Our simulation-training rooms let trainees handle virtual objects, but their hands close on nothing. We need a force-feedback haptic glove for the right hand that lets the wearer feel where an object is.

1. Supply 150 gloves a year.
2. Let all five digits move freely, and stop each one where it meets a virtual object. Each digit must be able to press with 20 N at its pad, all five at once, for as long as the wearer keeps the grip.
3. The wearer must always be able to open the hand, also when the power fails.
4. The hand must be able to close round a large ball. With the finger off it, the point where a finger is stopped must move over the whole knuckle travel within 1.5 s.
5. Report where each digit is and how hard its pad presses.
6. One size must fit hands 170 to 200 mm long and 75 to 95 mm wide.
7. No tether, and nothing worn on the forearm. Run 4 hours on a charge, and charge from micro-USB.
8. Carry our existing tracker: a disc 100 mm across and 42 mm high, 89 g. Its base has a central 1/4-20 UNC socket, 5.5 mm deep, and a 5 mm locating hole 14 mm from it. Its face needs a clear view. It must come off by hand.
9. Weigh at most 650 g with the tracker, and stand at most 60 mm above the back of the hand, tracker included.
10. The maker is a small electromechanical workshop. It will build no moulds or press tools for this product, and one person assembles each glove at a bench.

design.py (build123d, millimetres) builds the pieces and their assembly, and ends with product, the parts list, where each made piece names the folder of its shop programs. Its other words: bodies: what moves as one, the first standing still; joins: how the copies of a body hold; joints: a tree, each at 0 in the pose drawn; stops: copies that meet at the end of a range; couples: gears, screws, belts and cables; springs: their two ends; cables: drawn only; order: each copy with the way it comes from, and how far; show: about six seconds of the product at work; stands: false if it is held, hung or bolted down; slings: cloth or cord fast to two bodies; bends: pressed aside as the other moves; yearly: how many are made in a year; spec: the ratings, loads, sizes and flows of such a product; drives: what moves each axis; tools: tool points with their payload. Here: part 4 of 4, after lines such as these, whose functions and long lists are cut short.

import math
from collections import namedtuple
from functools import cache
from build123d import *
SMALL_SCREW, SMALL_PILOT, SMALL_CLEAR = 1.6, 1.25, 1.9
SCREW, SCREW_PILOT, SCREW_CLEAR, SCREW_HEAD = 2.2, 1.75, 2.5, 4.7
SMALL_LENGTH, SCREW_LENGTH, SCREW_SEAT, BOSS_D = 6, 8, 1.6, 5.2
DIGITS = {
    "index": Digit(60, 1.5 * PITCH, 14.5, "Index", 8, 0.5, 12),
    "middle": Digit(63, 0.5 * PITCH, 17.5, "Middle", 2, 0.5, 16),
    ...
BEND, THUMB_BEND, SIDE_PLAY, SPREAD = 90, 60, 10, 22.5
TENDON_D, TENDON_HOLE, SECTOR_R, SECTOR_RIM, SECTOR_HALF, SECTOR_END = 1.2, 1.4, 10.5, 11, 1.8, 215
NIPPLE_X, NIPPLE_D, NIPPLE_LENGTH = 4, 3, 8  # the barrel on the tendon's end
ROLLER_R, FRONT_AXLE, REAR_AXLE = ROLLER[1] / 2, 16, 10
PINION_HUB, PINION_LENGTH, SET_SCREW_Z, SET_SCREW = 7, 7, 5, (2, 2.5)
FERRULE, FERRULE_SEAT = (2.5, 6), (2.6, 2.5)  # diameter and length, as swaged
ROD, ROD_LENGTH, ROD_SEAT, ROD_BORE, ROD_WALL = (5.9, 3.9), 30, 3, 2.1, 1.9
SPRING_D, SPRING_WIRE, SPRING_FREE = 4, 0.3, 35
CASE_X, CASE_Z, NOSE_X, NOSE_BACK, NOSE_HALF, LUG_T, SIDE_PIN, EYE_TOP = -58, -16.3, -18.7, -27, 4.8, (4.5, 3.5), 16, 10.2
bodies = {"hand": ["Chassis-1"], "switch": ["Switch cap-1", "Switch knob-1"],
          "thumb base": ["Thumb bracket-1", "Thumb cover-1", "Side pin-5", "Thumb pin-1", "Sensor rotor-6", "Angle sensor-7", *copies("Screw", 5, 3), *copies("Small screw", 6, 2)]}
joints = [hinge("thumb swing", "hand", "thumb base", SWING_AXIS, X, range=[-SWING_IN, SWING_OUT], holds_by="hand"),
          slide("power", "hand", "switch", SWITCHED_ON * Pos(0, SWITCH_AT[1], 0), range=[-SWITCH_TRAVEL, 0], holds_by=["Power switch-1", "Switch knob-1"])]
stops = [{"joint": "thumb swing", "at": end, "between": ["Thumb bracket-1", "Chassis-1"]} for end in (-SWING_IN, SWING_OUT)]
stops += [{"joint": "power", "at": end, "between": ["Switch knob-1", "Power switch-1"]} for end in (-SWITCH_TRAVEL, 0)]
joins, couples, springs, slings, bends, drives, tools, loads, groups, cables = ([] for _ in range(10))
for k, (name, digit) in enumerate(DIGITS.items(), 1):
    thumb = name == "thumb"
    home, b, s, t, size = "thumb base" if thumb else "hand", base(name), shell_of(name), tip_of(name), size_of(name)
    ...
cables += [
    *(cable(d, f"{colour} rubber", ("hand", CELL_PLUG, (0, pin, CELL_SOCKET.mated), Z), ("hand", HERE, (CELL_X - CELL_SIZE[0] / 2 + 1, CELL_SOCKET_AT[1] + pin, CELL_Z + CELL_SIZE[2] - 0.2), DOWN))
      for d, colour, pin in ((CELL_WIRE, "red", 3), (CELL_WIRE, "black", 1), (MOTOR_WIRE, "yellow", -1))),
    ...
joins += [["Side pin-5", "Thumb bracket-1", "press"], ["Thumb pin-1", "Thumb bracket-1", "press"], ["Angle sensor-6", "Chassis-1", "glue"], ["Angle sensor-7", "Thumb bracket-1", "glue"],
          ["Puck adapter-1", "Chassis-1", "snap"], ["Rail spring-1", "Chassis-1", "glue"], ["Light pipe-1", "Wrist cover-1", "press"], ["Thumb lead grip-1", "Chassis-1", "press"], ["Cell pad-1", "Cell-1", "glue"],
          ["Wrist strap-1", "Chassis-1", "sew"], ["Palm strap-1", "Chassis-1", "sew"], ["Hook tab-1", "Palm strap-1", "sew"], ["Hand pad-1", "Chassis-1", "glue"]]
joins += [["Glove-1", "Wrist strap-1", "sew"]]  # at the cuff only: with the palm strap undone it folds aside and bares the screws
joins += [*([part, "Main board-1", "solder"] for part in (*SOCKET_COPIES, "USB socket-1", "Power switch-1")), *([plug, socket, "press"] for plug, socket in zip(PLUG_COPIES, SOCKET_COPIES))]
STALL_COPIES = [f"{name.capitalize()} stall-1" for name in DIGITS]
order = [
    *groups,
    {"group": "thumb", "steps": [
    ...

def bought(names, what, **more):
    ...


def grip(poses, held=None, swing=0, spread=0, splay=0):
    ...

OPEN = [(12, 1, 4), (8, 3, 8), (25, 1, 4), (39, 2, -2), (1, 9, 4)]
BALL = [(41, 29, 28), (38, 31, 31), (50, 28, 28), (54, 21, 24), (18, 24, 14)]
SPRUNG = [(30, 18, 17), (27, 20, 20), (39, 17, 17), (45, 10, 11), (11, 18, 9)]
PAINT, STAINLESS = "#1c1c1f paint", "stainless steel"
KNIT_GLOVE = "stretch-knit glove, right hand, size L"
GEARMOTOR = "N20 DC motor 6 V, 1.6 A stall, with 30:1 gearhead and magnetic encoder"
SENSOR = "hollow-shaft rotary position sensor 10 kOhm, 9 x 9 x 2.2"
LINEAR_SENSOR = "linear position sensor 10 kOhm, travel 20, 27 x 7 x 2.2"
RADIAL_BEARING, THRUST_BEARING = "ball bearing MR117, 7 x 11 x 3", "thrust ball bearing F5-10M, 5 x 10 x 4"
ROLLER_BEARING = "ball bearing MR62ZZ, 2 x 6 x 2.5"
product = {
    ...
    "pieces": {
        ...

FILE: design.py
        **bought("Light pipe", "ribbed press-fit light pipe 2 x 4", finish="clear", material="PC", grams=0.02),
        **bought("Lead grip", "silicone cable sleeve 1 x 2 x 3", finish="black rubber", material="silicone", grams=0.01),
        **bought("Thumb lead grip", "silicone cable sleeve 3 x 4.5 x 3", finish="black rubber", material="silicone", grams=0.03),
        **bought("Glove", KNIT_GLOVE, finish="black fabric", material="fabric", grams=9),
        **bought([copy[:-2] for copy in STALL_COPIES], KNIT_GLOVE, finish="black fabric", material="fabric", grams=1.6),
        **bought("Gearmotor", GEARMOTOR, finish="steel", grams=10), **bought("Gearmotor shaft", GEARMOTOR, finish="steel", grams=0.7),
        **bought("Angle sensor", SENSOR, finish="black plastic", grams=0.25), **bought("Sensor rotor", SENSOR, finish="white plastic", grams=0.05),
        **bought("Knuckle sensor", LINEAR_SENSOR, finish="black plastic", grams=0.6), **bought("Sensor lever", LINEAR_SENSOR, finish="white plastic", grams=0.03),
        **bought("Pressure film", "force-sensing resistor, 7.6 round, short tail, 0.2 to 20 N", finish="#8a6d2b plastic", material="PET", grams=0.05),
        **bought([f"{name.capitalize()} return spring" for name in DIGITS], f"compression spring {SPRING_WIRE} x {SPRING_D} x {SPRING_FREE}, 18 active coils, stainless",
                 finish=STAINLESS, material="stainless spring steel 301", grams=0.13),
        **bought(["Bearing inner ring", "Bearing outer ring"], RADIAL_BEARING, finish="steel", material="bearing steel 100Cr6", grams=0.37),
        **bought(["Roller inner ring", "Roller outer ring"], ROLLER_BEARING, finish="steel", material="bearing steel 100Cr6", grams=0.14),
        **bought("Front axle", f"hardened dowel pin ISO 8734, 2 x {FRONT_AXLE}", finish=STAINLESS, material="stainless steel 420", grams=0.39),
        **bought("Rear axle", f"hardened dowel pin ISO 8734, 2 x {REAR_AXLE}", finish=STAINLESS, material="stainless steel 420", grams=0.24),
        **bought("Thrust washer", THRUST_BEARING, finish="steel", material="bearing steel 100Cr6", grams=0.45),
        **bought("Thrust bearing", THRUST_BEARING, finish="steel", material="bearing steel 100Cr6", grams=0.75),
        **bought("Tendon nipple", f"barrel nipple {NIPPLE_D} x {NIPPLE_LENGTH}, swaged on stainless wire rope {TENDON_D}, 7 x 19", finish=STAINLESS, material="stainless steel 304", grams=0.4),
        **bought("Ferrule", f"swage stop for wire rope {TENDON_D}, {FERRULE[0]} x {FERRULE[1]} as swaged, holds 900 N", finish=STAINLESS, material="stainless steel 316", grams=0.18),
        **bought("Rod", f"dowel pin ISO 2338, 2 x {ROD_LENGTH}", finish=STAINLESS, material="stainless steel 303", grams=0.74),
        **bought("Leaf pin", "centre-grooved pin ISO 8742, 2 x 12", finish=STAINLESS, material="stainless steel 303", grams=0.3),
        **bought("Side pin", f"centre-grooved pin ISO 8742, 3 x {SIDE_PIN:g}", finish=STAINLESS, material="stainless steel 303", grams=0.88),
        **bought("Set screw", "ISO4026 M{}x{}".format(*SET_SCREW)), **bought("Clip", "DIN6799 2.3"),
        **bought("Small screw", f"TAPPING {SMALL_SCREW}x{SMALL_LENGTH}"), **bought("Screw", f"TAPPING {SCREW}x{SCREW_LENGTH}"),
    },
    "bodies": bodies, "joins": joins, "joints": joints, "stops": stops, "couples": couples, "springs": springs, "slings": slings, "bends": bends, "drives": drives, "tools": tools,
    # Rails: the pack gives 7.4 V, 0.15 A in the mean and 5 A when all five motors start, through a 5.5 A plug and the slide switch's transistor;
    # it is charged from micro-USB at 0.25 A by a step-up charger. A regulator makes 3.3 V, 0.06 A for the radio module and all sensors.
    # Each digit has one 12-way plug of 1 A a contact, one wire to a contact, and these leads:
    #   two motor wires, from a DRV8231A bridge that limits the current to 1 A and is pulsed to 6 V, through a PTC fuse that opens on a stall;
    #   drive lead, 5 cores (the thumb's 6): the encoder, read by the radio module; from the encoder's board short leads go on
    #     to the knuckle's linear sensor and the thumb's spread sensor, read through the multiplexer;
    #   digit lead, 4 cores, to a plug in the shell, and from its socket a flex of 4 tracks through the telescope: the tip's angle sensor and,
    #     by two wires soldered to its flat tail, the pressure film, read through the multiplexer.
    # The thumb's swing sensor has a 3-way plug. The switch cuts all drives, and the hand can always open.
    "cables": cables,
    "order": order,
    "show": [
        {"move": grip(OPEN, [bend for bend, *_ in BALL], 28, -9, 5), "seconds": 1.5},
        {"move": grip(BALL, swing=-10, spread=10), "seconds": 1.8},
        {"move": grip(SPRUNG, swing=-3, spread=6), "seconds": 1},
        {"move": grip(OPEN, [THUMB_BEND] * len(DIGITS), 16), "seconds": 1.4},
        {"move": dict.fromkeys(grip(OPEN), 0), "seconds": 1.6},
    ],
    "stands": False,
    "spec": {"grams": 445 + 89, "volts": 7.4, "run_hours": 4, "mates": [["Puck screw-1", "1/4-20"]], "loads": loads},
}
